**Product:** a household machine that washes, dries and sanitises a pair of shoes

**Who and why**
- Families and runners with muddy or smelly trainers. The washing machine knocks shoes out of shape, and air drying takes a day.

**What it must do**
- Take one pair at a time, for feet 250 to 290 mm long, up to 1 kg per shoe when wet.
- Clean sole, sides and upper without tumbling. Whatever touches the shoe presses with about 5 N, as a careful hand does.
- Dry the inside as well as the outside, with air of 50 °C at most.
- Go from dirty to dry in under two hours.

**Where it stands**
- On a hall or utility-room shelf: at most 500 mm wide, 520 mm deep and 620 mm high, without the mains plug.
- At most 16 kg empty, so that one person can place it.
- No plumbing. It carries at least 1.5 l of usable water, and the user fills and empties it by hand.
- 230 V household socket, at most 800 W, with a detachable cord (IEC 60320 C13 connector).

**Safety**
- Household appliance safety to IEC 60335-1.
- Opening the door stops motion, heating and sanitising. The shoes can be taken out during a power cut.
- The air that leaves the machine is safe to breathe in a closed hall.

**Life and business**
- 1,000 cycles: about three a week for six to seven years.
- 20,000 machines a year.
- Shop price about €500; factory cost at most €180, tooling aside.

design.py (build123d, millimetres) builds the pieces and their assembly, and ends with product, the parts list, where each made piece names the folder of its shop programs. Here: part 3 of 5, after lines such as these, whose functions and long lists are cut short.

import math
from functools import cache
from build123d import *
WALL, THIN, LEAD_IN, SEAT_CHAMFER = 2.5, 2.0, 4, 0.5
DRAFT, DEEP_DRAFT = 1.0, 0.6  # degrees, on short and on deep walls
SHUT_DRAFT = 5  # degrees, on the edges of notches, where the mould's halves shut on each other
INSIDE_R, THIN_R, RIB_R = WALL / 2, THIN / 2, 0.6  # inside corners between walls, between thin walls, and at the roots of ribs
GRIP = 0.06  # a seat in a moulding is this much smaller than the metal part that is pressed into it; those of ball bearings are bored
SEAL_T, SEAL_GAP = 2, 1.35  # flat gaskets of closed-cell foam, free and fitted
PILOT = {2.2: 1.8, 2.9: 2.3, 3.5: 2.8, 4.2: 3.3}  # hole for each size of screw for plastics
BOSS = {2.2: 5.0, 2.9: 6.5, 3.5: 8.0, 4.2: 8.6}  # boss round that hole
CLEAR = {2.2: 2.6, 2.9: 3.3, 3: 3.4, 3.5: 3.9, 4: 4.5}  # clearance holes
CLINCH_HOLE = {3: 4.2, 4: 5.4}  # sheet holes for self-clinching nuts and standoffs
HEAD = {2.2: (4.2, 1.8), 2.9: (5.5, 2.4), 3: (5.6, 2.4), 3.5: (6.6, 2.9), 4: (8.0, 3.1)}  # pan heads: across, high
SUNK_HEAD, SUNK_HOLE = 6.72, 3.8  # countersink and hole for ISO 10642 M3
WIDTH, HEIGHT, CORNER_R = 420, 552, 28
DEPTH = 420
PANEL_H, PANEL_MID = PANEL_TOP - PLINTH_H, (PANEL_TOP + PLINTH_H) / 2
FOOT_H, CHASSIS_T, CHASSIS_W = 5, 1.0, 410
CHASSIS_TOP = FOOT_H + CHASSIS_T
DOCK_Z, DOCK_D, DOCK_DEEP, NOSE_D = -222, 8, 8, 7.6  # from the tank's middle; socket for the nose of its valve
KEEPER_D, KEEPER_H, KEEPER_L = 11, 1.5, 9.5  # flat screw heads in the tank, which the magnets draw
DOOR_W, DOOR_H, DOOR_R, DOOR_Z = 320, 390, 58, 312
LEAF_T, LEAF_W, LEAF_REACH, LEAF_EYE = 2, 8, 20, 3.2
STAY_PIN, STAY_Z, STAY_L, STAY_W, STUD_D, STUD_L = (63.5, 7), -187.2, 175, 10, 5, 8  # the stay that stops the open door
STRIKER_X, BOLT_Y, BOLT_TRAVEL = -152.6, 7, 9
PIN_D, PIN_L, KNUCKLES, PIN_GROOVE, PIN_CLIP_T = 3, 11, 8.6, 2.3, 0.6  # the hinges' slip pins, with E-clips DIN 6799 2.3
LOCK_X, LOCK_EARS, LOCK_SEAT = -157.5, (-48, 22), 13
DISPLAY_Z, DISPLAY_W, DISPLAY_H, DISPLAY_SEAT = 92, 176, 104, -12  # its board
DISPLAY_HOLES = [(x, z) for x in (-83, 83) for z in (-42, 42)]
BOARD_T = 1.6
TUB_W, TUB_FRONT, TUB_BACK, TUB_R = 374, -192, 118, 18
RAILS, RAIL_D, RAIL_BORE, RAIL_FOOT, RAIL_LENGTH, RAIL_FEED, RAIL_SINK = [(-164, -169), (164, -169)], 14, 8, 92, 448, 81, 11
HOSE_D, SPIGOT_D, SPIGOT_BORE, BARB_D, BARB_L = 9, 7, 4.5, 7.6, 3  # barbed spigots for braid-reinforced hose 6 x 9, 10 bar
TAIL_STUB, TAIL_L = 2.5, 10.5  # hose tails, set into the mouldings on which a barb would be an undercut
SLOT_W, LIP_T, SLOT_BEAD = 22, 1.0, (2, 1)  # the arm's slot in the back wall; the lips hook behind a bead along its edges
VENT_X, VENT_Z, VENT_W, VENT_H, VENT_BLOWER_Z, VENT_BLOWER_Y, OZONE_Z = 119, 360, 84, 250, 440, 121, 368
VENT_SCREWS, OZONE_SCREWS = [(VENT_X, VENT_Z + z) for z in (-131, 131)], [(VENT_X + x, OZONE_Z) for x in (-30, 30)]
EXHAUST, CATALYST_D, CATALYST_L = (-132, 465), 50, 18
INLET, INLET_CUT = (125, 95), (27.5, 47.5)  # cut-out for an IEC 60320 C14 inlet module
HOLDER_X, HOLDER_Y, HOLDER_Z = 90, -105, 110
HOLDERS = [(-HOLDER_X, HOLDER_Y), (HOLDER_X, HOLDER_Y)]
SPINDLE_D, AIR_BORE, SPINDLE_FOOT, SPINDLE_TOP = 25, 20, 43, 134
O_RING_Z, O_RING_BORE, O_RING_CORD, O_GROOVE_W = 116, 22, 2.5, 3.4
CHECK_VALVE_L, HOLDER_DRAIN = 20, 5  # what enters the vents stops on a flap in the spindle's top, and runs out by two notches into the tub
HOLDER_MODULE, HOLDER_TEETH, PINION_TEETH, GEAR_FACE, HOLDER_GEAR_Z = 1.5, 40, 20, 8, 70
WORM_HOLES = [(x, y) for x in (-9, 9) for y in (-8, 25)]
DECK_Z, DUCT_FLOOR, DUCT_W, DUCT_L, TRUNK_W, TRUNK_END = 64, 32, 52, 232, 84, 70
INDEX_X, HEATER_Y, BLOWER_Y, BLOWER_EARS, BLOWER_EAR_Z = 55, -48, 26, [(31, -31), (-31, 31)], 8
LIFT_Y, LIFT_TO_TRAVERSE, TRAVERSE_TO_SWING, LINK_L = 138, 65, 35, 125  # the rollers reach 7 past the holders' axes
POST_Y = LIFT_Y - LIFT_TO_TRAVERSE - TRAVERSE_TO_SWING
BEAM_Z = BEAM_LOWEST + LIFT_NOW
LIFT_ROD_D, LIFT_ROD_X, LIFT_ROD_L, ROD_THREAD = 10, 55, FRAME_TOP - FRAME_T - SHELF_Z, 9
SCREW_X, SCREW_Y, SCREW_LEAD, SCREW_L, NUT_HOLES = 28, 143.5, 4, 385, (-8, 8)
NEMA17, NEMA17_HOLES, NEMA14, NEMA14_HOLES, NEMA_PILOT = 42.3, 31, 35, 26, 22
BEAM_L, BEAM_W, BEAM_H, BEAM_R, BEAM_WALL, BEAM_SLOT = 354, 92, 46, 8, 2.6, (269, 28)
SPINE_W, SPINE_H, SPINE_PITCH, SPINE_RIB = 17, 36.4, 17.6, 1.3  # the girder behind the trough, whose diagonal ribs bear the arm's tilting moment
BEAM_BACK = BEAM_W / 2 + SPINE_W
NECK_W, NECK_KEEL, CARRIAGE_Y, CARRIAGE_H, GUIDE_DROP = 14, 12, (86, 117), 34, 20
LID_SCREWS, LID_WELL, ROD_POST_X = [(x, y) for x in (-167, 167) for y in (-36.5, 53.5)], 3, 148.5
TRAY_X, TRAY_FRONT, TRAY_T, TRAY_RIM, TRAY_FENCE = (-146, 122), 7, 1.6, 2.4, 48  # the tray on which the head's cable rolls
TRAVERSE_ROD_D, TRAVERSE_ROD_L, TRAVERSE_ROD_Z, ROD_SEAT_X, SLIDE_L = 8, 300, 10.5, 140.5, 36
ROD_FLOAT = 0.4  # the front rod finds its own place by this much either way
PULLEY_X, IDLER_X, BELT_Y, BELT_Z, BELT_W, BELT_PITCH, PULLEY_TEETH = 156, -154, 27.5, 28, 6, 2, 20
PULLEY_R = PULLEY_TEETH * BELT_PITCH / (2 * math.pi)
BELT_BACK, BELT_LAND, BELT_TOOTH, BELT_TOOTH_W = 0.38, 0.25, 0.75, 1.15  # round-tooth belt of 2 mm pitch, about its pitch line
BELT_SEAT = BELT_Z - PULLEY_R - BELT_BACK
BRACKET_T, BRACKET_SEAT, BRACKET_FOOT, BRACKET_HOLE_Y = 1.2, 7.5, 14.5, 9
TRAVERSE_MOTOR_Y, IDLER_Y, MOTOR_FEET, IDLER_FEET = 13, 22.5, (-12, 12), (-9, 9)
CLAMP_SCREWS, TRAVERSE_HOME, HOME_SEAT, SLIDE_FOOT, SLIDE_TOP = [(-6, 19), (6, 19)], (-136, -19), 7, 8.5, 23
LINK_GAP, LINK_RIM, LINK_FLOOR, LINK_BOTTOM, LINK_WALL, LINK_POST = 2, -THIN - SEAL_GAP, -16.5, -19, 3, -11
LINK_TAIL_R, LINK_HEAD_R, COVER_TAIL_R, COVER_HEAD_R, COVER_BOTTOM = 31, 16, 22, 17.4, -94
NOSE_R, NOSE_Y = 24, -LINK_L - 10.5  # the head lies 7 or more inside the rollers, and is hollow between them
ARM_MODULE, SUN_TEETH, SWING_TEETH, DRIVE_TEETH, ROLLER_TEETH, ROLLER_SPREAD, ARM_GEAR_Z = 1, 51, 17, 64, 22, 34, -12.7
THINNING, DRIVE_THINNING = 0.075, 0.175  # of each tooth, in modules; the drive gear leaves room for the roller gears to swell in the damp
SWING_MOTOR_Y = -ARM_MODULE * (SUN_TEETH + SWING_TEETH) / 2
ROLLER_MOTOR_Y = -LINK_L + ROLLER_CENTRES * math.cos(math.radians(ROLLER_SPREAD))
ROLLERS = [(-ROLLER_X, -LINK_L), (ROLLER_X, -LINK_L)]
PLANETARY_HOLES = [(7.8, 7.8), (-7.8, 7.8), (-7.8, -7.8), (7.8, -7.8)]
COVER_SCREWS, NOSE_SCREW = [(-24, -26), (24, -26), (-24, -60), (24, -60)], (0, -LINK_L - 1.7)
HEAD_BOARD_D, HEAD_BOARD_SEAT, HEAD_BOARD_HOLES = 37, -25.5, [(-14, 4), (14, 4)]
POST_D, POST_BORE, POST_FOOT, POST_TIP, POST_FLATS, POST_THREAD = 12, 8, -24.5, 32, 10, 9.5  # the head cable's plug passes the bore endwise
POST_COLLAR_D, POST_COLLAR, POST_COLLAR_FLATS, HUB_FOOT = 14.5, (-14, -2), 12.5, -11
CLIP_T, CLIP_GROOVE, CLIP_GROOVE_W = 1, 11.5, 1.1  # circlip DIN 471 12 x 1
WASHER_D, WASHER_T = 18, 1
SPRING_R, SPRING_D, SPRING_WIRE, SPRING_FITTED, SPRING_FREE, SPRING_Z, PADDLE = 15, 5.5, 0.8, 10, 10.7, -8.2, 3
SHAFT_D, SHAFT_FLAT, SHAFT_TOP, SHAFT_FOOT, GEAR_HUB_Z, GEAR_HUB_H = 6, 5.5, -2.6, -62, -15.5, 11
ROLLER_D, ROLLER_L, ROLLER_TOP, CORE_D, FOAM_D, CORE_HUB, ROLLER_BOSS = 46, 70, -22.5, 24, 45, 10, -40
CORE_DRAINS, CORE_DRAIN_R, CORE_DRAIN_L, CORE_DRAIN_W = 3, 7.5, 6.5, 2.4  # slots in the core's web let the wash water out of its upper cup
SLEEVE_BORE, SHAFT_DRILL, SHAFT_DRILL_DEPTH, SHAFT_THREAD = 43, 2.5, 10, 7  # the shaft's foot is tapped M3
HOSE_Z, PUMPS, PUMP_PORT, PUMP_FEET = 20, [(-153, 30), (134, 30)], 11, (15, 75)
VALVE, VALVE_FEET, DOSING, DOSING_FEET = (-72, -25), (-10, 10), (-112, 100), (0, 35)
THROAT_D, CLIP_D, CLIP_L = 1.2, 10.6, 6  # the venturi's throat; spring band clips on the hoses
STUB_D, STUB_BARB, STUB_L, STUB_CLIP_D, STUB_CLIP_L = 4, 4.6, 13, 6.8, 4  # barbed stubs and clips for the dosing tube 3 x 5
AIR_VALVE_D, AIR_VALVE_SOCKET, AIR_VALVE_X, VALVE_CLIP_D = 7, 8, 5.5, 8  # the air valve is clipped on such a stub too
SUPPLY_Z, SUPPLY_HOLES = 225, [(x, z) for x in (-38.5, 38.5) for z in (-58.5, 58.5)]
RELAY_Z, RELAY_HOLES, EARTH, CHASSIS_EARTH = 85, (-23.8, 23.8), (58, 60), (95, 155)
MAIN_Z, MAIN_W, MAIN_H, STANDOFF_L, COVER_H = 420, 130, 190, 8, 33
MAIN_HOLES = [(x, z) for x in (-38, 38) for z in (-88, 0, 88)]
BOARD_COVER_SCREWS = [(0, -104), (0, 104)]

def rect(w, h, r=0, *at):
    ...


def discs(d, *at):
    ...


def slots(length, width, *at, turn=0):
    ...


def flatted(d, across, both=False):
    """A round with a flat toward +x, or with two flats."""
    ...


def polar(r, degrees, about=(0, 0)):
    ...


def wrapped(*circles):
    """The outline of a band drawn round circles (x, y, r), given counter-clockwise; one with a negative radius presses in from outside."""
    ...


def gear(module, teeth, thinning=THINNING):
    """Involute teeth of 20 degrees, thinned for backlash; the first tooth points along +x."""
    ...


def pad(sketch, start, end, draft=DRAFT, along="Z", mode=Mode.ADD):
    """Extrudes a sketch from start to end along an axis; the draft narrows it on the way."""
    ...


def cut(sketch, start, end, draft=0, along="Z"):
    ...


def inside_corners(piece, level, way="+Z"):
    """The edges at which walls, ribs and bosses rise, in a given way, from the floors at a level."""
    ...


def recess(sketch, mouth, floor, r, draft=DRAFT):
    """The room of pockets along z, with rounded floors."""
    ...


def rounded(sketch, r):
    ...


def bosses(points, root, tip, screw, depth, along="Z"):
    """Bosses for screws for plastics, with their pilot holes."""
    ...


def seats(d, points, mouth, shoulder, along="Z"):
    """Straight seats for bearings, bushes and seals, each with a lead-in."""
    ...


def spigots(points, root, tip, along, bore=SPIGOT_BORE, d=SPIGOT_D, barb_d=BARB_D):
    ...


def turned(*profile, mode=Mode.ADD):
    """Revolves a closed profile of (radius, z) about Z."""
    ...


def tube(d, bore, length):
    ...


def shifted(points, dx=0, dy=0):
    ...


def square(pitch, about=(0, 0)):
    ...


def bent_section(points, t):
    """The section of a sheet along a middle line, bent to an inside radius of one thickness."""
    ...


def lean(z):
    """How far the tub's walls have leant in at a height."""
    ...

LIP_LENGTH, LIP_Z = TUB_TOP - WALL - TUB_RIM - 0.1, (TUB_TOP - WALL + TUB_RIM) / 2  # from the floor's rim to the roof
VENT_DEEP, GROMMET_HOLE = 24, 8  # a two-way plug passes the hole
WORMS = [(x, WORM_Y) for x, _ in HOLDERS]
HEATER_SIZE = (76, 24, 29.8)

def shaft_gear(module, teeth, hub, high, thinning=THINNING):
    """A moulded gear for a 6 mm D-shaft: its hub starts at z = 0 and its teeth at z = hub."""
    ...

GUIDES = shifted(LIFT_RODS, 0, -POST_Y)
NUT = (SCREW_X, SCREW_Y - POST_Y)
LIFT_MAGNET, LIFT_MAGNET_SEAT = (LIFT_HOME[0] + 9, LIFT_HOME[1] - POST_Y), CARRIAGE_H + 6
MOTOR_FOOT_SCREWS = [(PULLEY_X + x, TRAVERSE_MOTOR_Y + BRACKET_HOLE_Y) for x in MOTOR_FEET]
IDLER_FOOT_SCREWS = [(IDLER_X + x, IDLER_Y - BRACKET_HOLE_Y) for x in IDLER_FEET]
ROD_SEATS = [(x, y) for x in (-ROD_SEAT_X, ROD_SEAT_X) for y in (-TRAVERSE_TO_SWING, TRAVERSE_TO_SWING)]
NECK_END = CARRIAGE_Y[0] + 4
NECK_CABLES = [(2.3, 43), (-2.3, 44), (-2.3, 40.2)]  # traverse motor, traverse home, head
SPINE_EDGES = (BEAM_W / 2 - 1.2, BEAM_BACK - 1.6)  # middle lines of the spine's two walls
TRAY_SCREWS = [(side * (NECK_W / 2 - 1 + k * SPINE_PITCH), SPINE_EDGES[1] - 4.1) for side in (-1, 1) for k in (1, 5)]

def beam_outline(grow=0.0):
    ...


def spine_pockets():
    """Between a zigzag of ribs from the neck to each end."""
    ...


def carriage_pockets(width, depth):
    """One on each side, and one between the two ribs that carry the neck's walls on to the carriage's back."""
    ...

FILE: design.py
def wedge(start, end, mode=Mode.ADD):
    """A loft between two rectangles about the neck's middle, each as (width, length, z)."""
    middle = (BEAM_BACK + CARRIAGE_Y[0]) / 2
    loft([Pos(0, middle, z) * rect(w, h).face() for w, h, z in (start, end)], ruled=True, mode=mode)


@cache
def make_beam():
    """The traverse's trough, its spine, the neck and the lift carriage in one moulding; its underside is z = 0."""
    near, far = CARRIAGE_Y
    carriage, wide, trough = (0, (near + far) / 2), 2 * LIFT_ROD_X + 20, BEAM_W - 2 * BEAM_WALL + 1
    inside, length = NECK_W / 2 - 2.2, BEAM_L - 2 * BEAM_WALL + 0.7
    with BuildPart() as beam:
        pad(beam_outline(), 0, BEAM_H, DEEP_DRAFT)
        pad(rect(wide, far - near, 9, carriage), 0, CARRIAGE_H, DEEP_DRAFT)
        cut(carriage_pockets(wide - 4, far - near - 4), CARRIAGE_H, THIN, DEEP_DRAFT)
        pad(rect(NECK_W, NECK_END - BEAM_BACK + 1, 0, (0, (NECK_END + BEAM_BACK - 1) / 2)), 0, BEAM_H, 0.5)
        fillet([e for e in beam.edges() if e.length > CARRIAGE_H - 1 and abs(e.center().X) < NECK_W and BEAM_BACK - 1 < e.center().Y < near + 1], THIN)  # the neck's roots
        cut(beam_outline(0.5 - BEAM_WALL), BEAM_H, SPINE_H, DEEP_DRAFT)
        cut(rect(length, trough - 0.3, BEAM_R - 2.25) + rect(length, 10, 1, (0, (trough - 10.3) / 2)), SPINE_H, THIN, DEEP_DRAFT)
        pad(rect(3, 16.5, 0, *[(x, y + math.copysign(1.75, y)) for x, y in ROD_SEATS]), THIN, TRAVERSE_ROD_Z + 2)
        pad(rect(3, trough + 1, 0, *[(x, 0) for x in (-ROD_SEAT_X, ROD_SEAT_X)]), THIN, TRAVERSE_ROD_Z - TRAVERSE_ROD_D / 2 - 1)
        fillet(inside_corners(beam, THIN), THIN_R)
        add(recess(spine_pockets(), SPINE_H, THIN, RIB_R, 0.5), mode=Mode.SUBTRACT)
        for start, end in ((BEAM_W / 2, BEAM_BACK - 1.6), (BEAM_BACK, near)):
            cut(rect(2 * inside, end - start, 1.4, (0, (start + end) / 2)), BEAM_H, THIN, 0.5)
        cut(rect(2 * inside - 0.2, 40, 0, (0, NECK_END - 16)), BEAM_H, SPINE_H, 0.5)
        wedge((NECK_W, near - BEAM_BACK + 2, 0), (2, near - BEAM_BACK + 1, -NECK_KEEL))  # a keel that parts the slot's lips
        wedge((2 * inside - 1, near - BEAM_BACK - 1.5, THIN), (1.6, near - BEAM_BACK - 2.5, 3 - NECK_KEEL), Mode.SUBTRACT)
        cut(slots(*BEAM_SLOT), 0, THIN)
        for end, way in ((CARRIAGE_H, -1), (-GUIDE_DROP, 1)):  # guide tubes, with a seat for a bush at each end
            pad(discs(17.6, *GUIDES), 0, end, DEEP_DRAFT)
            seats(LIFT_ROD_D + 2, GUIDES, end, end + way * 9)
            cut(discs(11.4, *GUIDES), end + way * 9, 0, 0.5)
        fillet([e for e in inside_corners(beam, 0, "-Z") if e.is_closed and e.radius > LIFT_ROD_D / 2 + 1], THIN_R)
        nut_screws = [(NUT[0] + x, NUT[1]) for x in NUT_HOLES]
        pad(discs(6, *nut_screws), THIN, 11)
        cut(discs(10.4, NUT), 0, THIN)
        cut(discs(10.2, NUT), 12, THIN, 0.5)
        cut(discs(PILOT[2.9], *nut_screws), 0, 9.8, 0.5)
        pad(discs(9, LIFT_MAGNET), THIN, LIFT_MAGNET_SEAT - 6, DEEP_DRAFT)
        cut(discs(5, LIFT_MAGNET), 0, LIFT_MAGNET_SEAT - 8, DEEP_DRAFT)
        bosses([LIFT_MAGNET], LIFT_MAGNET_SEAT - 6, LIFT_MAGNET_SEAT, 2.2, 5.5)
        for y, play in ((-TRAVERSE_TO_SWING, ROD_FLOAT), (TRAVERSE_TO_SWING, 0)):
            cut(rect(TRAVERSE_ROD_D + 2 * play, 16, TRAVERSE_ROD_D / 2 - 0.01, (y, TRAVERSE_ROD_Z + 4)), -TRAVERSE_ROD_L / 2, TRAVERSE_ROD_L / 2, 0, "X")
        pad(rect(WALL, 10, 0, *[(math.copysign(TRAVERSE_ROD_L / 2 + 1.3, x), y) for x, y in ROD_SEATS]), THIN, TRAVERSE_ROD_Z + 3)
        bosses(MOTOR_FOOT_SCREWS + IDLER_FOOT_SCREWS, THIN, BRACKET_SEAT, 2.9, BRACKET_SEAT)
        bosses([TRAVERSE_HOME], THIN, HOME_SEAT, 2.9, HOME_SEAT)
        for points, top in ((LID_SCREWS, BEAM_H - LID_WELL), (TRAY_SCREWS, SPINE_H)):
            pad(discs(8.4, *points), THIN, top, DEEP_DRAFT)
            cut(discs(PILOT[2.9], *points), top, top - 9, 0.5)
            cut(discs(4.4, *points), 0, top - 11, DEEP_DRAFT)
    return beam.part


@cache
def make_beam_lid():
    """Its underside is z = 0; four posts hold the rods in their seats."""
    with BuildPart() as tongue:
        pad(rect(NECK_W - 0.8, NECK_END - BEAM_BACK + 2, 0, (0, (NECK_END + BEAM_BACK) / 2 - 1)), 0, THIN, 0)
        fillet(tongue.edges().group_by(Axis.Z)[-1].filter_by(Axis.Y), 1.5)  # the slot's lips slide over these edges
    with BuildPart() as lid:
        pad(beam_outline(-0.5), 0, THIN, 0)
        add(tongue.part)
        pad(rect(110, 1.4, 0, *[(x, y + side * 42.9) for x in (-70, 70) for side, y in ((-1, 0), (1, SPINE_W))]), 0, -WALL, 0)
        pad(rect(3, 6.4, 0, *[(math.copysign(ROD_POST_X, x), y) for x, y in ROD_SEATS]), 0, TRAVERSE_ROD_Z + TRAVERSE_ROD_D / 2 - BEAM_H, DEEP_DRAFT)
        pad(discs(10, *LID_SCREWS), 0, -LID_WELL, 0)
        cut(discs(6.4, *LID_SCREWS), THIN, THIN - LID_WELL)
        cut(discs(CLEAR[2.9], *LID_SCREWS), 0, -LID_WELL)
    return lid.part


@cache
def make_cable_tray():
    """Lies on the spine and over the belt; the head's cable rolls on it in a flat loop, between rim and fence. Its underside is z = 0."""
    (left, right), back, t = TRAY_X, SPINE_EDGES[1] - 1.1, TRAY_T
    with BuildPart() as tray:
        pad(rect(right - left, back - TRAY_FRONT, 0, ((left + right) / 2, (back + TRAY_FRONT) / 2)), 0, t, 0)
        pad(rect(right - left, t, 0, ((left + right) / 2, TRAY_FRONT + t / 2)), t, t + TRAY_RIM, 0)
        for end, gap in ((left, -NECK_W), (right, NECK_W)):
            pad(rect(abs(end - gap), t, 0, ((end + gap) / 2, TRAY_FENCE)), t, t + 2 * TRAY_RIM, 0.5)
        fillet([e for e in inside_corners(tray, t) if e.length > 2 * t], t / 2)
        cut(discs(CLEAR[2.9], *TRAY_SCREWS), 0, t)
    return tray.part


def bracket(width, high, holes, feet, slot):
    """An angle whose back lies at y = 0 and whose foot stands on z = 0, pointing to +y."""
    t = BRACKET_T
    with BuildPart() as angle:
        pad(bent_section([(BRACKET_FOOT, t / 2), (t / 2, t / 2), (t / 2, high)], t), -width / 2, width / 2, 0, "X")
        fillet(angle.edges().group_by(Axis.Y)[-1].filter_by(Axis.Z) + angle.edges().group_by(Axis.Z)[-1].filter_by(Axis.Y), 1)
        for d, points in holes:
            cut(discs(d, *points), 0, t, 0, "Y")
        points = [(x, BRACKET_HOLE_Y) for x in feet]
        cut(slots(CLEAR[2.9] + slot, CLEAR[2.9], *points) if slot else discs(CLEAR[2.9], *points), 0, t)
    return angle.part


AXLE = (0, BELT_Z - BRACKET_SEAT)
MOTOR_BRACKET = (NEMA14, AXLE[1] + NEMA14 / 2, [(NEMA_PILOT + 0.2, [AXLE]), (CLEAR[3], square(NEMA14_HOLES, AXLE))], MOTOR_FEET, 0)
IDLER_BRACKET = (30, AXLE[1] + 8, [(CLINCH_HOLE[4], [AXLE])], IDLER_FEET, 3)  # its slots tighten the belt


@cache
def make_motor_bracket():
    return bracket(*MOTOR_BRACKET)


@cache
def make_idler_bracket():
    return bracket(*IDLER_BRACKET)


SLIDE_RINGS = [(y, TRAVERSE_ROD_Z) for y in (-TRAVERSE_TO_SWING, TRAVERSE_TO_SWING)]
SLIDE_MAGNET, SLIDE_MAGNET_SEAT = (-4.2, TRAVERSE_HOME[1]), 14


@cache
def make_slide():
    mid = TRAVERSE_ROD_Z
    with BuildPart() as slide:
        pad(rect(22, 60), SLIDE_FOOT, mid, 0)
        pad(rect(2.4, 61, 0, (-9.8, 0.5), (9.8, 0.5)), mid, BELT_SEAT)
        pad(rect(18, 2.4, 0, (0, BELT_Y)) + rect(THIN, BELT_W + 1, 0, (-3.2, BELT_Y), (3.2, BELT_Y)), mid, BELT_SEAT)  # a grid under the belt
        pad(discs(14.4, *SLIDE_RINGS), -SLIDE_L / 2, SLIDE_L / 2, 0, "X")
        pad(discs(POST_D + 6.6), mid, SLIDE_TOP)
        bosses([SLIDE_MAGNET], mid, SLIDE_MAGNET_SEAT, 2.2, SLIDE_MAGNET_SEAT - SLIDE_FOOT)
        bosses(CLAMP_SCREWS, mid, BELT_SEAT, 2.9, 9.6)
        with Locations(Rot(0, 0, 90)):
            add(post_socket(), mode=Mode.SUBTRACT)
        for side in (-1, 1):
            seats(TRAVERSE_ROD_D + 2, SLIDE_RINGS, side * SLIDE_L / 2, side * (SLIDE_L / 2 - 9), "X")
            cut(discs(9.2, *SLIDE_RINGS), side * (SLIDE_L / 2 - 9), 0, 0.5, "X")
    return slide.part


POST_WAIST = (SLIDE_FOOT + SLIDE_TOP) / 2


def post_socket():
    """Tight on the post's flats over a straight waist, from which the mould's draft only takes up the grip; its foot has a lead-in."""
    with BuildPart() as socket:
        pad(flatted(POST_D - 0.09, POST_FLATS - 0.09, True), POST_WAIST - 1.5, POST_WAIST + 1.5, 0)
        for end, waist in ((SLIDE_FOOT, POST_WAIST - 1.5), (SLIDE_TOP, POST_WAIST + 1.5)):
            pad(flatted(POST_D + 0.02, POST_FLATS + 0.02, True), end, waist, 0.55)
        pad(flatted(POST_D + 2 * SEAT_CHAMFER, POST_FLATS + 2 * SEAT_CHAMFER, True), SLIDE_FOOT, SLIDE_FOOT + SEAT_CHAMFER, 45)
    return socket.part


@cache
def make_post_washer():
    """Lies on the shoulders of the post's flats, and carries the slide."""
    with BuildPart() as washer:
        pad(discs(WASHER_D), 0, WASHER_T, 0)
        cut(flatted(POST_D + 0.1, POST_FLATS + 0.1, True), 0, WASHER_T)
    return washer.part


CLAMP_TOP = 4.2

@cache
def make_belt_clamp():
    """Ten teeth lie between those of the belt's lower run, and hold it down on the slide; z = 0 is the belt's back."""
    land = BELT_BACK + BELT_LAND
    with BuildPart() as clamp:
        pad(rect(22, 16.5, 1.5, (0, 23.25)), land + BELT_TOOTH, CLAMP_TOP, 0)
        pad(rect(22, 9, 1.5, (0, 19.5)), 0, 2, 0)
        pad(rect(BELT_PITCH - BELT_TOOTH_W, BELT_W + 1, 0, *[((k - 4.5) * BELT_PITCH, BELT_Y) for k in range(10)]), land + BELT_TOOTH, land + 0.1, 3)
        cut(discs(CLEAR[2.9], *CLAMP_SCREWS), 0, CLAMP_TOP)
    return clamp.part


# ---------------------------------------------------------------- link and rollers; z = 0 is the top of the link's lid
def link_outline(grow=0.0):
    left, right = [(x, y, LINK_HEAD_R + grow) for x, y in ROLLERS]
    return wrapped((0, 0, LINK_TAIL_R + grow), left, (0, NOSE_Y - NOSE_R, grow - NOSE_R), right)


def cover_outline(grow=0.0):
    return wrapped((0, 0, COVER_TAIL_R + grow), (0, ROLLER_MOTOR_Y, COVER_HEAD_R + grow))


LINK_MOTORS = [(0, SWING_MOTOR_Y), (0, ROLLER_MOTOR_Y)]
LINK_MOTOR_SCREWS = [point for motor in LINK_MOTORS for point in shifted(PLANETARY_HOLES[::2], *motor)]
LINK_SCREWS = COVER_SCREWS + [NOSE_SCREW]
SWING_SEAT, POST_SEAL_D = 21, 18


@cache
def make_link():
    with BuildPart() as link:
        pad(link_outline(), LINK_RIM, LINK_BOTTOM, DEEP_DRAFT)
        cut(link_outline(-LINK_WALL), LINK_RIM, LINK_FLOOR, DEEP_DRAFT)
        pad(discs(SWING_SEAT + 4.4), LINK_FLOOR, ARM_GEAR_Z - 0.1)  # the link hangs on the lower 6801 bearing
        fillet(inside_corners(link, LINK_FLOOR), INSIDE_R)
        seats(SWING_SEAT - GRIP, [(0, 0)], LINK_BOTTOM, POST_COLLAR[0])
        cut(discs(SWING_SEAT - 2.4), POST_COLLAR[0], ARM_GEAR_Z)
        pad(discs(BOSS[2.9], *LINK_SCREWS), LINK_FLOOR, LINK_POST)
        pad(discs(6, *COVER_SCREWS), LINK_BOTTOM, LINK_BOTTOM - SEAL_GAP, 0)
        cut(discs(CLEAR[2.9], *LINK_SCREWS), LINK_BOTTOM - SEAL_GAP, LINK_POST, 0.5)
        cut(discs(16.1, *LINK_MOTORS), LINK_BOTTOM, LINK_FLOOR)
        cut(discs(CLEAR[3], *LINK_MOTOR_SCREWS), LINK_BOTTOM, LINK_FLOOR)
        pad(discs(16, *ROLLERS), LINK_BOTTOM, ROLLER_BOSS, DEEP_DRAFT)  # two bushes and a lip seal for each roller
        fillet([e for e in inside_corners(link, LINK_BOTTOM, "-Z") if e.center().Y < ROLLER_MOTOR_Y], INSIDE_R)
        seats(SHAFT_D + 2, ROLLERS, LINK_FLOOR, LINK_FLOOR - 5)
        cut(discs(7.6, *ROLLERS), ROLLER_BOSS + 10, LINK_FLOOR - 5, 0.5)
        seats(SHAFT_D + 2, ROLLERS, ROLLER_BOSS + 5, ROLLER_BOSS + 10)
        seats(12, ROLLERS, ROLLER_BOSS, ROLLER_BOSS + 5)
        bosses(HEAD_BOARD_HOLES, LINK_BOTTOM, HEAD_BOARD_SEAT, 2.2, 6)
    return link.part


@cache
def make_link_lid():
    with BuildPart() as lid:
        pad(link_outline(), -THIN, 0, 0)
        pad(link_outline(-LINK_WALL - 0.15), -THIN, -4.2, 0)
        cut(link_outline(-LINK_WALL - 1.35), -4.2, -THIN)
        pad(discs(SWING_SEAT + 4.4), 0, 8)  # upper 6801 bearing from below, lip seal from above
        fillet(inside_corners(lid, 0), THIN_R)
        fillet(inside_corners(lid, -THIN, "-Z"), 0.4)  # small, as the gasket lies against the lip
        seats(SWING_SEAT - GRIP, [(0, 0)], -THIN, 3)
        cut(discs(POST_SEAL_D - 1.6), 3, 4)
        seats(POST_SEAL_D, [(0, 0)], 8, 4)
        bosses(LINK_SCREWS, -THIN, LINK_POST, 2.9, 9.6)
    return lid.part


@cache
def make_link_gasket():
    with BuildPart() as gasket:
        pad(link_outline(), 0, SEAL_T, 0)
        cut(link_outline(-LINK_WALL), 0, SEAL_T)
    return gasket.part


@cache
def make_motor_cover():
    top = LINK_BOTTOM - SEAL_GAP
    with BuildPart() as cover:
        pad(cover_outline(), top - THIN, COVER_BOTTOM, DEEP_DRAFT)
        fillet(cover.edges().group_by(Axis.Z)[0], 2.5)
        pad(cover_outline(1.4), top, top - THIN, 0)
        pad(slots(16, 8, *[(x - math.copysign(4, x), y) for x, y in COVER_SCREWS]), top, top - THIN, 0)
        cut(cover_outline(-1.6), top, COVER_BOTTOM + THIN, DEEP_DRAFT)
        fillet(inside_corners(cover, COVER_BOTTOM + THIN) + inside_corners(cover, top - THIN, "-Z"), THIN_R)
        cut(discs(CLEAR[2.9], *COVER_SCREWS), top, top - THIN)
    return cover.part


@cache
def make_cover_gasket():
    with BuildPart() as gasket:
        pad(cover_outline(1.4) + discs(10, *COVER_SCREWS), 0, SEAL_T, 0)
        cut(cover_outline(-1.7) + discs(6, *COVER_SCREWS), 0, SEAL_T)  # its ears lie round the link's four spacers
    return gasket.part


def post_profile():
    """The outside from foot to tip, as (radius, z); the tip is threaded M12 x 1."""
    r, collar = POST_D / 2, POST_COLLAR_D / 2
    return [(r - 0.4, POST_FOOT), (r, POST_FOOT + 0.4), (r, POST_COLLAR[0]), (collar, POST_COLLAR[0]), (collar, POST_COLLAR[1]),
            (r, POST_COLLAR[1]), (r, POST_TIP - 0.6), (r - 0.6, POST_TIP)]


POST_GROOVE, POST_FLATS_Z = LINK_BOTTOM - CLIP_GROOVE_W, LINK_GAP + SLIDE_FOOT - WASHER_T  # their lower edges


@cache
def make_swing_post():
    with BuildPart() as post:
        turned(*post_profile(), (POST_BORE / 2, POST_TIP), (POST_BORE / 2, POST_FOOT))
        cut(discs(2 * POST_D) - discs(CLIP_GROOVE), POST_GROOVE, LINK_BOTTOM)
        for across, start, end in ((POST_COLLAR_FLATS, HUB_FOOT, POST_COLLAR[1]), (POST_FLATS, POST_FLATS_Z, POST_TIP)):
            cut(rect(4, POST_COLLAR_D, 0, (-across / 2 - 2, 0), (across / 2 + 2, 0)), start, end)
    return post.part


SPRING_POCKET, SPRING_RIB, SPRING_SEAT = 44, SPRING_Z - 1, SPRING_FITTED + PADDLE / 2 + THIN / 2


@cache
def make_swing_wheel():
    """Turns freely on the post. Four springs are seated in its pocket, each between a wall and the low rib in the middle;
    the hub's paddle stands over that rib, and meets the inner guides after 13 degrees."""
    floor, top = HUB_FOOT - 0.1, ARM_GEAR_Z + GEAR_FACE
    seat, inner, outer = SPRING_SEAT, SPRING_R - SPRING_D / 2 - 0.25, SPRING_R + SPRING_D / 2 + 0.35
    with BuildPart() as wheel:
        pad(gear(ARM_MODULE, SUN_TEETH), ARM_GEAR_Z, top, 0)
        add(recess(rounded(discs(SPRING_POCKET) - rect(2 * outer + 2.8, 2 * seat + THIN), 1), top, floor, 0.8), mode=Mode.SUBTRACT)
        guides = rect(THIN, 8, 0, *[(x, y) for x in (1 - inner, inner - 1) for y in (-8.3, 8.3)])
        add(recess(rounded(rect(2 * outer, 2 * seat - THIN) - guides, 0.4), top, floor, 0.3, 0), mode=Mode.SUBTRACT)  # small radii: the springs seat here
        pad(rect(outer - inner + 0.5, PADDLE, 0, *[(side * (outer + inner + 0.5) / 2, 0) for side in (-1, 1)]), floor, SPRING_RIB, 0)
        cut(discs(POST_COLLAR_D + 0.15), ARM_GEAR_Z, floor)
    return wheel.part


@cache
def make_spring_hub():
    under, edge = ARM_GEAR_Z + GEAR_FACE + 0.2, SPRING_RIB + 0.2
    with BuildPart() as hub:
        pad(discs(SPRING_POCKET), under, under + 2, 0)
        pad(discs(POST_COLLAR_D + 4.4), under, HUB_FOOT)
        pad(rect(2 * SPRING_R + 4, PADDLE), under, edge + 0.8, 0)
        pad(rect(2 * SPRING_R + 4, PADDLE), edge + 0.8, edge, 30)  # a lead-in between the springs
        fillet(inside_corners(hub, under, "-Z"), RIB_R)
        cut(flatted(POST_COLLAR_D + 0.06, POST_COLLAR_FLATS + 0.06, True), HUB_FOOT, under + 2)
    return hub.part


@cache
def make_series_spring():
    return tube(SPRING_D, SPRING_D - 2 * SPRING_WIRE, SPRING_FITTED)


@cache
def make_swing_pinion():
    return shaft_gear(ARM_MODULE, SWING_TEETH, ARM_GEAR_Z - GEAR_HUB_Z - 0.5, GEAR_HUB_H - 0.5)


GATE_LAND = (14.8, 19)  # a ring on the roller gear's rim, level with the hub, on which the gate's scar stands free


@cache
def make_roller_gear():
    with BuildPart() as wheel:
        add(shaft_gear(ARM_MODULE, ROLLER_TEETH, 2.5, GEAR_HUB_H))
        pad(discs(GATE_LAND[1]) - discs(GATE_LAND[0]), 2.5 + GEAR_FACE, GEAR_HUB_H, 0)
    return wheel.part


@cache
def make_drive_gear():
    return shaft_gear(ARM_MODULE, DRIVE_TEETH, 2.5, GEAR_HUB_H, DRIVE_THINNING)


SHAFT_CHAMFER = 0.4
E_CLIP_Z, E_GROOVE_D, E_GROOVE_W = GEAR_HUB_Z + GEAR_HUB_H, 5, 0.75  # for an E-clip DIN 6799 5
SHAFT_FLATS = [(GEAR_HUB_Z, SHAFT_TOP), (SHAFT_FOOT, SHAFT_FOOT + CORE_HUB)]


@cache
def make_roller_shaft():
    r, z, c, core = SHAFT_D / 2, E_CLIP_Z, SHAFT_CHAMFER, SHAFT_DRILL / 2
    hole = [(0, SHAFT_DRILL_DEPTH + 0.75), (core, SHAFT_DRILL_DEPTH), (core, SHAFT_THREAD), (1.5, SHAFT_THREAD), (1.5, 0)]
    with BuildPart() as shaft:
        turned(*shifted(hole, 0, SHAFT_FOOT), (r - c, SHAFT_FOOT), (r, SHAFT_FOOT + c), (r, z), (E_GROOVE_D / 2, z), (E_GROOVE_D / 2, z + E_GROOVE_W),
               (r, z + E_GROOVE_W), (r, SHAFT_TOP - c), (r - c, SHAFT_TOP), (0, SHAFT_TOP))
        for start, end in SHAFT_FLATS:
            cut(rect(2, SHAFT_D, 0, (SHAFT_FLAT - r + 1, 0)), start, end)
    return shaft.part


CORE_WEB = SHAFT_FOOT + CORE_HUB


def core_drains():
    with BuildSketch() as sketch:
        with PolarLocations(CORE_DRAIN_R, CORE_DRAINS, 180 / CORE_DRAINS):
            SlotOverall(CORE_DRAIN_L, CORE_DRAIN_W, rotation=90)
    return sketch.sketch


@cache
def make_roller_core():
    with BuildPart() as core:
        for end, floor in ((ROLLER_TOP, CORE_WEB), (ROLLER_TOP - ROLLER_L, CORE_WEB - THIN)):
            pad(discs(CORE_D + 0.8), CORE_WEB, end, DEEP_DRAFT)
            cut(discs(CORE_D - 3.2), end, floor, DEEP_DRAFT)
        pad(discs(10.4), CORE_WEB - THIN, SHAFT_FOOT - THIN)
        fillet(inside_corners(core, CORE_WEB) + inside_corners(core, CORE_WEB - THIN, "-Z"), THIN_R)
        cut(flatted(SHAFT_D + 0.35, SHAFT_FLAT + 0.35), CORE_WEB, SHAFT_FOOT, 0.5)  # slips on the flat; a screw from below holds it
        cut(discs(CLEAR[3]), SHAFT_FOOT, SHAFT_FOOT - THIN)
        cut(core_drains(), CORE_WEB - THIN, CORE_WEB, DRAFT)
    return core.part


@cache
def make_roller_foam():
    return tube(FOAM_D, CORE_D, ROLLER_L)


@cache
def make_roller_sleeve():
    return tube(ROLLER_D, SLEEVE_BORE, ROLLER_L)


# ---------------------------------------------------------------- boards
def bare_board(outline, holes, d):
    with BuildPart() as board:
        pad(outline, 0, BOARD_T, 0)
        cut(discs(d, *holes), 0, BOARD_T)
    return board.part


@cache
def make_main_board():
    return bare_board(rect(MAIN_W, MAIN_H, 3), MAIN_HOLES, 3.2)


@cache
def make_display_board():
    return bare_board(rect(DISPLAY_W, DISPLAY_H, 3), DISPLAY_HOLES, 3.2)


HEAD_BOARD_FLAT, HEAD_BOARD_BORE = 16, 9


@cache
def make_head_board():
    with BuildPart() as board:
        add(bare_board(discs(HEAD_BOARD_D), HEAD_BOARD_HOLES, 2.7))
        cut(discs(HEAD_BOARD_BORE), 0, BOARD_T)
        cut(rect(HEAD_BOARD_D, 10, 0, (0, -HEAD_BOARD_FLAT - 5)), 0, BOARD_T)
    return board.part


COVER_NOTCH, COVER_NOTCH_L = 16, 189  # the plugs and cables pass out at both sides


def board_cover_notches(grow=0.0):
    return rect(20, COVER_NOTCH_L + 2 * grow, 0, (-MAIN_W / 2 - 6, 0), (MAIN_W / 2 + 6, 0))


@cache
def make_board_cover():
    """Its rim lies at z = 0."""
    with BuildPart() as cover:
        pad(rect(MAIN_W + 8, MAIN_H + 8, 6), 0, COVER_H)
        fillet(cover.edges().group_by(Axis.Z)[-1], 3)
        pad(slots(20, 10, *[(x, y - math.copysign(5, y)) for x, y in BOARD_COVER_SCREWS], turn=90), 0, THIN, 0)
        cut(rect(MAIN_W + 4, MAIN_H + 4, 4), 0, COVER_H - THIN, DRAFT)
        fillet(inside_corners(cover, COVER_H - THIN, "-Z"), THIN_R)
        cut(board_cover_notches(), 0, COVER_NOTCH, SHUT_DRAFT)
        cut(discs(CLEAR[3], *BOARD_COVER_SCREWS), 0, THIN)
        cut(slots(40, 3, *[(x, y + 7 * k) for x in (-26, 26) for y in (-84, 56) for k in range(5)]), COVER_H - THIN, COVER_H)
    return cover.part


# ---------------------------------------------------------------- bought parts
@cache
def make_screw(d, length):
    """Pan head with a cross recess; metric sizes are whole numbers, the others are screws for plastics."""
    r, (across, high) = d / 2, HEAD[d]
    tip, point = (0.38 * d, 0.12 * d) if d == int(d) else (0.1 * d, 0.8 * d)
    with BuildPart() as screw:
        turned((0, -length), (tip, -length), (r, point - length), (r, 0), (across / 2, 0), (across / 2, high / 2), (across / 3, high), (0, high))
        cut(rect(d, d / 5) + rect(d / 5, d), high, high / 2)
    return screw.part


@cache
def make_sunk_screw(length):
    """ISO 10642 M3; the top of its head lies at z = 0."""
    r, head = 1.5, SUNK_HEAD / 2
    with BuildPart() as screw:
        turned((0, -length), (r - 0.3, -length), (r, 0.3 - length), (r, r - head), (head, 0), (0, 0))
        with BuildSketch():
            RegularPolygon(1, 6, major_radius=False)
        extrude(amount=-1.3, mode=Mode.SUBTRACT)
    return screw.part


@cache
def make_plain(d, length, bore=0):
    """Magnets, dowels, standoffs, sleeves and the rings of bearings."""
    with BuildPart() as plain:
        pad(discs(d), 0, length, 0)
        if bore:
            cut(discs(bore), 0, length)
    return plain.part


@cache
def make_keeper():
    r, head = 2.1, KEEPER_D / 2
    with BuildPart() as keeper:
        turned((0, -KEEPER_L), (0.4, -KEEPER_L), (r, 3.4 - KEEPER_L), (r, 0), (head, 0), (head, KEEPER_H), (0, KEEPER_H))
        cut(rect(4, 0.8) + rect(0.8, 4), KEEPER_H, 0)
    return keeper.part


@cache
def make_hose_clip(d=CLIP_D, bore=SPIGOT_D, length=CLIP_L):
    """An open band behind the barb, drawn without its ears and in one with the hose wall under it; the spigot's tip lies at z = 0."""
    with BuildPart() as clip:
        pad(discs(d), -BARB_L - 0.2, -BARB_L - 0.2 - length, 0)
        cut(discs(bore) + rect(d, 0.6, 0, (d / 2, 0)), -BARB_L, -BARB_L - 1 - length)
    return clip.part


@cache
def make_hose_tail():
    """Its flange seats at z = 0."""
    with BuildPart() as tail:
        pad(discs(SPIGOT_D), 0, -TAIL_STUB, 0)
        pad(discs(11), 0, 1, 0)
        spigots([(0, 0)], 1, TAIL_L, "Z")
        cut(discs(SPIGOT_BORE), -TAIL_STUB, 1)
    return tail.part


@cache
def make_cable_wrap():
    """As it lies round the three cables, before neck and lid squeeze it."""
    with BuildPart() as wrap:
        pad(rect(NECK_W - 3.7, BEAM_H - SPINE_H + 1, 0, (0, (BEAM_H + SPINE_H) / 2)), 0, 4, 0, "Y")
        cut(discs(3.5, *NECK_CABLES), 0, 4, 0, "Y")
    return wrap.part


@cache
def make_grommet():
    r = GROMMET_HOLE / 2
    with BuildPart() as grommet:
        turned((1.25, 1.2), (r + 1.5, 1.2), (r + 1.5, 0), (r, 0), (r, -1), (r + 1.5, -1), (r + 1.5, -2.2), (1.25, -2.2))
    return grommet.part


@cache
def make_stay_stud():
    """The knurl lies under the head, which seats at z = 0."""
    r = STUD_D / 2
    with BuildPart() as stud:
        turned((0, -STUD_L), (r - 0.5, -STUD_L), (r, 0.5 - STUD_L), (r, -LEAF_T), (r + 0.05, -LEAF_T), (r + 0.05, 0), (4, 0), (4, 1), (0, 1))
    return stud.part


@cache
def make_spring_pin():
    with BuildPart() as pin:
        add(make_plain(3, 8, 1.8))
        cut(rect(2, 0.3, 0, (-1, 0)), 0, 8)
    return pin.part


PIN_GROOVE_Z = -KNUCKLES - 0.1


@cache
def make_hinge_pin():
    """Its head seats at z = 0."""
    r = PIN_D / 2
    with BuildPart() as pin:
        turned((0, -PIN_L), (r - 0.5, -PIN_L), (r, 0.8 - PIN_L), (r, 0), (2.5, 0), (2.5, 1), (0, 1))
        cut(discs(2 * PIN_D) - discs(PIN_GROOVE), PIN_GROOVE_Z, PIN_GROOVE_Z - PIN_CLIP_T - 0.05)
    return pin.part


@cache
def make_o_ring():
    with BuildPart() as ring:
        Torus((O_RING_BORE + O_RING_CORD) / 2, O_RING_CORD / 2)
    return ring.part


@cache
def make_check_valve():
    """Its flange rests on z = 0; the flap lies on a seat inside it, and lifts round a stem on two spokes."""
    r = AIR_BORE / 2 + 0.03
    with BuildPart() as valve:
        turned((8.5, -CHECK_VALVE_L), (9.6, -CHECK_VALVE_L), (r, 1 - CHECK_VALVE_L), (r, 0), (10.6, 0), (10.6, 0.8), (9.3, 0.8), (9.3, 0), (8.5, 0))
        turned((0, 0.8), (9, 0.8), (9, 0), (1.2, 0), (1.2, -6), (0, -6))
        pad(rect(18, 1.2), -3, -6, 0)
    return valve.part


@cache
def make_set_screw():
    with BuildPart() as screw:
        pad(discs(3), 0, -5, 0)
    return screw.part


BEARINGS = {6805: (25, 28.8, 37, 7), 6801: (12, 14.9, 21, 5), 608: (8, 12.5, 22, 7)}  # bore, inner ring, outside, width


def make_inner_ring(number):
    bore, ring, _, wide = BEARINGS[number]
    return make_plain(ring, wide, bore)


def make_outer_ring(number):
    _, ring, outside, wide = BEARINGS[number]
    return make_plain(outside, wide, ring + 0.5)


@cache
def make_clinch_nut(d):
    across, high = {3: (6.3, 1.5), 4: (7.9, 2)}[d]
    with BuildPart() as nut:
        turned((d / 2, -0.9), (CLINCH_HOLE[d] / 2, -0.9), (CLINCH_HOLE[d] / 2, 0), (across / 2, 0), (across / 2, high), (d / 2, high))
    return nut.part


@cache
def make_post_nut():
    with BuildPart() as nut:
        with BuildSketch():
            RegularPolygon(18 / 2, 6, major_radius=False)
            Circle(POST_D / 2, mode=Mode.SUBTRACT)
        extrude(amount=6)
    return nut.part


@cache
def make_foot():
    with BuildPart() as foot:
        turned((0, -FOOT_H), (8.4, -FOOT_H), (10, 0), (0, 0))
    return foot.part


@cache
def make_seal(shaft, outside, wide):
    """A lip seal whose open side faces +z."""
    r, room = shaft / 2, (outside - shaft) / 2
    section = [(0.25, 0), (1, 0), (1, 1), (0.72, 1), (0.72, 0.3), (0.45, 0.3), (0.45, 0.9), (0.22, 0.9), (0, 0.7), (0, 0.62), (0.25, 0.3)]
    with BuildPart() as seal:
        turned(*[(r + a * room, b * wide) for a, b in section])
    return seal.part


@cache
def make_bush(shaft, flange, length):
    """Sold oversize for a seat of its nominal size; the bore is drawn as it is once pressed in, D11."""
    r, seat = shaft / 2 + 0.05, shaft / 2 + 1.04
    with BuildPart() as bush:
        turned((r, 0), (flange / 2, 0), (flange / 2, 1), (seat, 1), (seat, length - 0.6), (seat - 0.3, length), (r, length))
    return bush.part


@cache
def make_circlip():
    with BuildPart() as clip:
        pad(discs(14.6, (0, 0.25)) + rect(8.4, 4.4, 0.5, (0, -6.85)), 0, CLIP_T, 0)
        cut(discs(CLIP_GROOVE) + rect(2, 10, 0, (0, -5)) + discs(1.7, (-2.6, -7.3), (2.6, -7.3)), 0, CLIP_T)
    return clip.part


@cache
def make_e_clip(groove, outside, thick):
    with BuildPart() as clip:
        pad(discs(outside), 0, thick, 0)
        cut(discs(groove) + rect(outside, 0.82 * groove, 0, (outside / 2, 0)), 0, thick)
    return clip.part


SHAFT_SUNK = 6  # a motor's shaft is drawn this far into its case


def tapped(points, d, depth):
    """Threads that enter a bought part from z = 0."""
    return [{"male": False, "d": d, "pitch": {3: 0.5, 4: 0.7}[d], "from": [x, y, 0], "to": [x, y, depth]} for x, y in points]


def motor_face(pilot, high, shaft, holes):
    pad(discs(pilot), 0, high, 0)
    cut(discs(shaft + 0.1), high, -SHAFT_SUNK)
    cut(discs(3, *holes), 0, -5)


@cache
def make_motor_shaft(d, length, flat):
    with BuildPart() as shaft:
        pad(discs(d), -SHAFT_SUNK, length - flat, 0)
        if flat:
            pad(flatted(d, d - 0.5), length - flat, length, 0)
    return shaft.part


WORM_AXIS, WORM_TAIL = -12.5, 74.5


@cache
def make_worm_motor():
    with BuildPart() as motor:
        pad(rect(32, 46, 2, (0, 8.5)), 0, 2 * WORM_AXIS, 0)
        pad(discs(24.4, (0, WORM_AXIS)), 31.5, WORM_TAIL - 12, 0, "Y")
        pad(discs(22, (0, WORM_AXIS)), WORM_TAIL - 12, WORM_TAIL, 0, "Y")
        motor_face(10, 0.8, SHAFT_D, WORM_HOLES)
    return motor.part


@cache
def make_stepper(side, length, pitch, shaft):
    with BuildPart() as motor:
        pad(rect(side, side), 0, -length, 0)
        chamfer(motor.edges().filter_by(Axis.Z), 3)
        cut(rect(side + 2, side + 2) - discs(1.18 * side), -8, 9 - length)
        motor_face(NEMA_PILOT, 2, shaft, square(pitch))
    return motor.part


@cache
def make_planetary_motor(length):
    with BuildPart() as motor:
        turned((0, 0), (14, 0), (14, 42 - length), (13.7, 42 - length), (13.7, 7 - length), (12, 7 - length), (12, -length), (0, -length))
        motor_face(16, 2, SHAFT_D, PLANETARY_HOLES)
    return motor.part


NUT_FLANGE, NUT_L = 3.5, 15


@cache
def make_lead_nut():
    with BuildPart() as nut:
        turned((4, 0), (11, 0), (11, NUT_FLANGE), (5, NUT_FLANGE), (5, NUT_L), (4, NUT_L))
        cut(discs(3.5, *[(x, 0) for x in NUT_HOLES], *[(0, y) for y in NUT_HOLES]), 0, NUT_FLANGE)
    return nut.part


PULLEY_HUB, PULLEY_FACE = 7, 7


def belt_wheel(start, bore):
    """The toothed part of pulley or idler, with its two flanges."""
    r, end = PULLEY_R - BELT_LAND, start + PULLEY_FACE + 2
    turned((bore / 2, start), (8, start), (8, start + 1), (r, start + 1), (r, end - 1), (8, end - 1), (8, end), (bore / 2, end))
    cut(discs(1.3, *[polar(r - 0.1, k * 360 / PULLEY_TEETH) for k in range(PULLEY_TEETH)]), start + 1, end - 1)


@cache
def make_pulley():
    with BuildPart() as pulley:
        add(make_plain(16, PULLEY_HUB, 5))
        belt_wheel(PULLEY_HUB, 5)
        cut(discs(3, (0, PULLEY_HUB / 2)), 0, 8, 0, "X")
    return pulley.part


@cache
def make_idler():
    with BuildPart() as idler:
        belt_wheel(0.5, 6.1)
    return idler.part


@cache
def make_belt():
    """Round pulley and idler, about its middle; the teeth are drawn where the clamp grips them."""
    ends, land = [(IDLER_X, 0), (PULLEY_X, 0)], BELT_LAND - PULLEY_R
    with BuildPart() as belt:
        pad(wrapped(*[(*end, PULLEY_R + BELT_BACK) for end in ends]), -BELT_W / 2, BELT_W / 2, 0, "Y")
        cut(wrapped(*[(*end, -land) for end in ends]), -BELT_W / 2, BELT_W / 2, 0, "Y")
        pad(rect(BELT_TOOTH_W, BELT_TOOTH, 0, *[(k * BELT_PITCH, land + BELT_TOOTH / 2) for k in range(-8, 9)]), -BELT_W / 2, BELT_W / 2, 0, "Y")
    return belt.part


@cache
def make_hall_switch():
    with BuildPart() as switch:
        pad(slots(12, 7, (2.5, 0)), 0, 1, 0)
        pad(rect(10, 7, 0, (9, 0)), 0, 3, 0)
        cut(discs(3.3), 0, 1)
    return switch.part


BLOWER_H, EAR_T = 25, 2.5


@cache
def make_blower():
    """It draws air in at z = 0 and blows toward -y."""
    with BuildPart() as blower:
        pad(discs(72) + rect(34, 38, 0, (-19, -19)), 0, BLOWER_H, 0)
        for x, y in BLOWER_EARS:
            pad(slots(18, 8, (0.89 * x, 0.89 * y), turn=-45), BLOWER_EAR_Z, BLOWER_EAR_Z + EAR_T, 0)
        cut(discs(68) + rect(30, 39, 0, (-19, -19.5)), THIN, BLOWER_H - THIN)
        cut(discs(46), 0, THIN)
        pad(discs(28), 6, BLOWER_H - THIN, 0)
        cut(discs(CLEAR[2.9], *BLOWER_EARS), 0, BLOWER_H)
    return blower.part


@cache
def make_exhaust_fan():
    """Its blades aren't drawn."""
    with BuildPart() as fan:
        add(make_plain(CATALYST_D, CATALYST_L, CATALYST_D - 3))
        pad(discs(24), 1, CATALYST_L, 0)
        pad(rect(CATALYST_D - 2, 2) + rect(2, CATALYST_D - 2), CATALYST_L - 2, CATALYST_L, 0)
    return fan.part


@cache
def make_heater():
    wide, deep, high = HEATER_SIZE
    with BuildPart() as heater:
        pad(rect(wide, deep), 0, high, 0)
        cut(rect(4, high - 8, 0, *[(x, high / 2) for x in range(-30, 31, 5)]), -deep / 2, deep / 2, 0, "Y")
    return heater.part


@cache
def make_ozone_generator():
    ears = shifted(OZONE_SCREWS, -VENT_X, -OZONE_Z)
    with BuildPart() as generator:
        pad(slots(70, 10), 0, THIN, 0)
        pad(rect(44, 30, 2), 0, 18, 0)
        pad(rect(36, 20, 0, (0, 25)), 8, 9, 0)  # the ceramic plate
        cut(discs(CLEAR[2.9], *ears), 0, THIN)
    return generator.part


@cache
def make_catalyst():
    """Its fine cells are drawn as a few large ones."""
    with BuildPart() as honeycomb:
        pad(discs(CATALYST_D), 0, CATALYST_L, 0)
        cut(rect(5, 5, 0, *[(x, y) for x in range(-18, 19, 6) for y in range(-18, 19, 6) if math.hypot(x, y) < 20.5]), 0, CATALYST_L)
    return honeycomb.part


SENSOR_NOSE, SENSOR_TAIL = 8, 7


@cache
def make_sensor(d):
    """An eye or a thermistor in a ribbed rubber sleeve, pushed into its hole up to the flange at z = 0; the sleeve is 1 thick,
    and drawn in one with the sensor and without its ribs."""
    r = d / 2
    with BuildPart() as sensor:
        turned((0, -SENSOR_NOSE), (r - 0.5, -SENSOR_NOSE), (r, 1 - SENSOR_NOSE), (r, 0), (r + 2, 0), (r + 2, 2), (r - 1, 2), (r - 1, SENSOR_TAIL), (0, SENSOR_TAIL))
    return sensor.part


@cache
def make_block(wide, deep, high):
    """Potted sensors and the LED bar."""
    with BuildPart() as block:
        pad(rect(wide, deep, 1.5), 0, high, 0)
    return block.part


LOCK_W, LOCK_D, LOCK_BASE, BOLT_D, BOLT_ENDS = 17, 10, 1.5, 2.8, (-12, 6)
BOLT = (STRIKER_X - LOCK_X, BOLT_Y - LOCK_SEAT)


@cache
def make_lock():
    """Motor and cam lie under the gap for the striker, the switch above it; its back is at y = 0."""
    with BuildPart() as lock:
        pad(rect(LOCK_W, LOCK_EARS[1] - LOCK_EARS[0] + 10, 2, (0, sum(LOCK_EARS) / 2)), 0, -LOCK_BASE, 0, "Y")
        pad(rect(LOCK_W, 39, 0, (0, -22.5)) + rect(LOCK_W, 13, 0, (0, 9.5)), -LOCK_BASE, -LOCK_D, 0, "Y")
        cut(discs(BOLT_D + 0.1, BOLT), BOLT_ENDS[0] - BOLT_TRAVEL, BOLT_ENDS[1])
        cut(slots(CLEAR[2.9] + 2, CLEAR[2.9], *[(0, z) for z in LOCK_EARS]), 0, -LOCK_BASE, 0, "Y")  # it is set to the striker in these
    return lock.part


@cache
def make_lock_bolt():
    """Its point lies toward the door, so that it finds the eye up to 1.9 short of shut, and draws it in over a ramp of 17 degrees."""
    foot, tip = BOLT_ENDS
    with BuildPart() as bolt:
        pad(discs(BOLT_D), foot, tip - 5.5, 0)
        loft([Pos(0, 0, tip - 5.5) * discs(BOLT_D).face(), Pos(0, -0.7, tip) * discs(0.8).face()], ruled=True)
    return bolt.part


@cache
def make_dock_valve(body):
    """The nose is drawn in one with its O-ring, as the dock squeezes it."""
    r, nose, ring = body / 2, NOSE_D / 2, DOCK_D / 2 + 0.02
    with BuildPart() as valve:
        turned((2, -8), (r - 0.4, -8), (r, -7), (r, 0), (nose, 0), (nose, 4), (ring, 4.3), (ring, 5.3), (nose, 5.6), (nose, 7), (nose - 0.5, 7.8), (2, 7.8))
    return valve.part


@cache
def make_air_valve():
    r, bore = AIR_VALVE_D / 2, STUB_D / 2
    with BuildPart() as valve:
        turned((bore, 0), (r, 0), (r, 11), (r - 1, 12), (0.8, 12), (0.8, AIR_VALVE_SOCKET), (bore, AIR_VALVE_SOCKET))
    return valve.part


PORT_Z, PORT_L, PUMP_AXIS, PUMP_PLUG = HOSE_Z - CHASSIS_TOP, 12, 20, (96, 28)


@cache
def make_pump():
    with BuildPart() as pump:
        pad(rect(30, 80, 3, (0, 45)), 0, 7, 0)
        pad(rect(38, 38, 6, (0, PUMP_AXIS)), 0, 32, 0, "Y")
        pad(discs(32, (0, PUMP_AXIS)), 32, PUMP_PLUG[0] - 4, 0, "Y")
        pad(rect(14, 8, 0, (0, PUMP_PLUG[1])), PUMP_PLUG[0] - 4, PUMP_PLUG[0] + 4, 0, "Y")
        spigots([(-PUMP_PORT, PORT_Z), (PUMP_PORT, PORT_Z)], 0, -PORT_L, "Y")
        cut(discs(4, *[(0, y) for y in PUMP_FEET]), 0, 6)
    return pump.part


VALVE_TIPS = (32, 22)  # its ports at -x and +x, and at +y


@cache
def make_valve():
    with BuildPart() as valve:
        pad(rect(44, 24, 3), 0, 22, 0)
        pad(rect(19, 22, 3, (-11, 12), (11, 12)), -12, -36, 0, "Y")
        pad(rect(10, 12, 0, (-13, 0)), 22, 32, 0)
        for side in (-1, 1):
            spigots([(0, PORT_Z)], side * 22, side * VALVE_TIPS[0], "X")
        spigots([(0, PORT_Z)], 12, VALVE_TIPS[1], "Y")
        cut(discs(4, *[(x, 0) for x in VALVE_FEET]), 0, 6)
    return valve.part


DOSING_PORTS, DOSING_H, DOSING_TIP = [(-8, 5), (8, 5)], 24, 34


@cache
def make_dosing_pump():
    with BuildPart() as pump:
        pad(rect(28, 54, 6, (0, sum(DOSING_FEET) / 2)), 0, DOSING_H, 0)
        spigots(DOSING_PORTS, DOSING_H, DOSING_TIP, "Z", 2, STUB_D, STUB_BARB)
        cut(discs(4, *[(0, y) for y in DOSING_FEET]), 0, 6)
    return pump.part


SUPPLY_L, TERMINAL_PITCH = 159, 9.5


@cache
def make_supply():
    """Its seven terminals lie at +y."""
    with BuildPart() as supply:
        pad(rect(97, SUPPLY_L), 0, 1.5, 0)
        pad(rect(97, SUPPLY_L - 17, 0, (0, -8.5)), 0, 30, 0)
        pad(rect(68, 17, 0, (0, SUPPLY_L / 2 - 8.5)), 0, 22, 0)
        pad(rect(1.5, 17, 0, *[((k - 3.5) * TERMINAL_PITCH, SUPPLY_L / 2 - 8.5) for k in range(8)]), 22, 27, 0)
        cut(slots(100, 3, *[(x, -8.5) for x in range(-36, 37, 8)], turn=90), 30, 29)
        cut(discs(3, *SUPPLY_HOLES), 0, 4)
    return supply.part


RELAY_BASE, RELAY_TERMINAL = 3, 12.7

@cache
def make_relay():
    with BuildPart() as relay:
        pad(rect(60, 45, 2), 0, 21, 0)
        pad(discs(7, *[(x, y) for x in (-22, 22) for y in (-RELAY_TERMINAL, RELAY_TERMINAL)]), 21, 23, 0)
        cut(slots(20, 10, (-28.8, 0), (28.8, 0)), 21, RELAY_BASE)
        cut(discs(CLEAR[4], *[(x, 0) for x in RELAY_HOLES]), 0, RELAY_BASE)
    return relay.part


@cache
def make_ring_terminal():
    with BuildPart() as terminal:
        pad(discs(8) + rect(8, 4, 0, (6, 0)), 0, 0.8, 0)
        pad(discs(4, (0, 2)), 7, 14, 0, "X")
        cut(discs(4.3), 0, 0.8)
    return terminal.part


INLET_TABS, INLET_DEEP = [(-6, -9), (6, -9), (0, 15)], 32  # live, neutral, earth


@cache
def make_inlet():
    wide, high = INLET_CUT
    with BuildPart() as inlet:
        pad(rect(31, 51.5, 2), 0, 3, 0)
        pad(rect(wide - 0.2, high - 0.2, 1.5), 0, 8 - INLET_DEEP, 0)
        pad(rect(8, 3, 0, (0, -WALL - 1.5)), -wide / 2 - 0.5, wide / 2 + 0.5, 0, "X")  # the two snaps
        pad(rect(19, 13, 1, (0, -14)), 3, 6, 10)  # the rocker
        cut(rect(24, 16, 3, (0, 13.5)), 3, -14)
        pad(rect(2, 4, 0, (-7, 15), (7, 15), (0, 11)), -14, -1, 0)
        pad(rect(4.8, 0.8, 0, *INLET_TABS), 8 - INLET_DEEP, -INLET_DEEP, 0)
    return inlet.part


# ---------------------------------------------------------------- places
FACING = {"+Z": Rot(), "-Z": Rot(180, 0, 0), "+Y": Rot(-90, 0, 0), "-Y": Rot(90, 0, 0), "+X": Rot(0, 90, 0), "-X": Rot(0, -90, 0)}
WAYS = {name: [int(name[0] + "1") * (name[1] == k) for k in "XYZ"] for name in FACING}


def stood(points, level, way="+Z", on=Location()):
    """Places at the points of a sketch, at a level along the axis of the way in which their +z faces."""
    k = "XYZ".index(way[1])
    return [on * Pos(*point[:k], level, *point[k:]) * FACING[way] for point in points]


def spun(degrees):
    return Rot(0, 0, degrees)


def meshing(toward, mate_turn, mate_teeth, teeth):
    """The turn of a gear that lies in the direction 'toward' from its mate."""
    return spun(toward + 180 + 180 / teeth + (toward - mate_turn) * mate_teeth / teeth)


DOOR, BEAM = Pos(0, -DEPTH / 2, DOOR_Z), Pos(0, POST_Y, BEAM_Z)
LINK = BEAM * Pos(0, 0, -LINK_GAP)
POST = LINK * spun(-90)
SIDES = [Pos(side * WIDTH / 2, 0, PANEL_MID) * spun(90 - 90 * side) for side in (-1, 1)]
SPINDLE_TURN = -90
SPINDLES = [Pos(*at) * spun(SPINDLE_TURN) for at in HOLDERS]
LASTS = [Pos(*at, HOLDER_Z) * spun(-90) for at in HOLDERS]
WORM_SHAFTS = [Pos(*at) * meshing(90, SPINDLE_TURN, HOLDER_TEETH, PINION_TEETH) for at in WORMS]
RAIL_PLACES = [Pos(x, y, RAIL_FOOT) * spun(math.degrees(math.atan2(v - y, u - x))) for (x, y), (u, v) in zip(RAILS, HOLDERS)]
LIP_PLACES = [Pos(0, TUB_BACK - lean(LIP_Z) - WALL / 2, LIP_Z) * Rot(DEEP_DRAFT, turn, 0) * Pos(-SLOT_W / 2, 0, 0) for turn in (0, 180)]
BLOWERS = [Pos(0, BLOWER_Y, DUCT_FLOOR + THIN), Pos(VENT_X, VENT_BLOWER_Y, VENT_BLOWER_Z) * FACING["+Y"] * spun(180)]
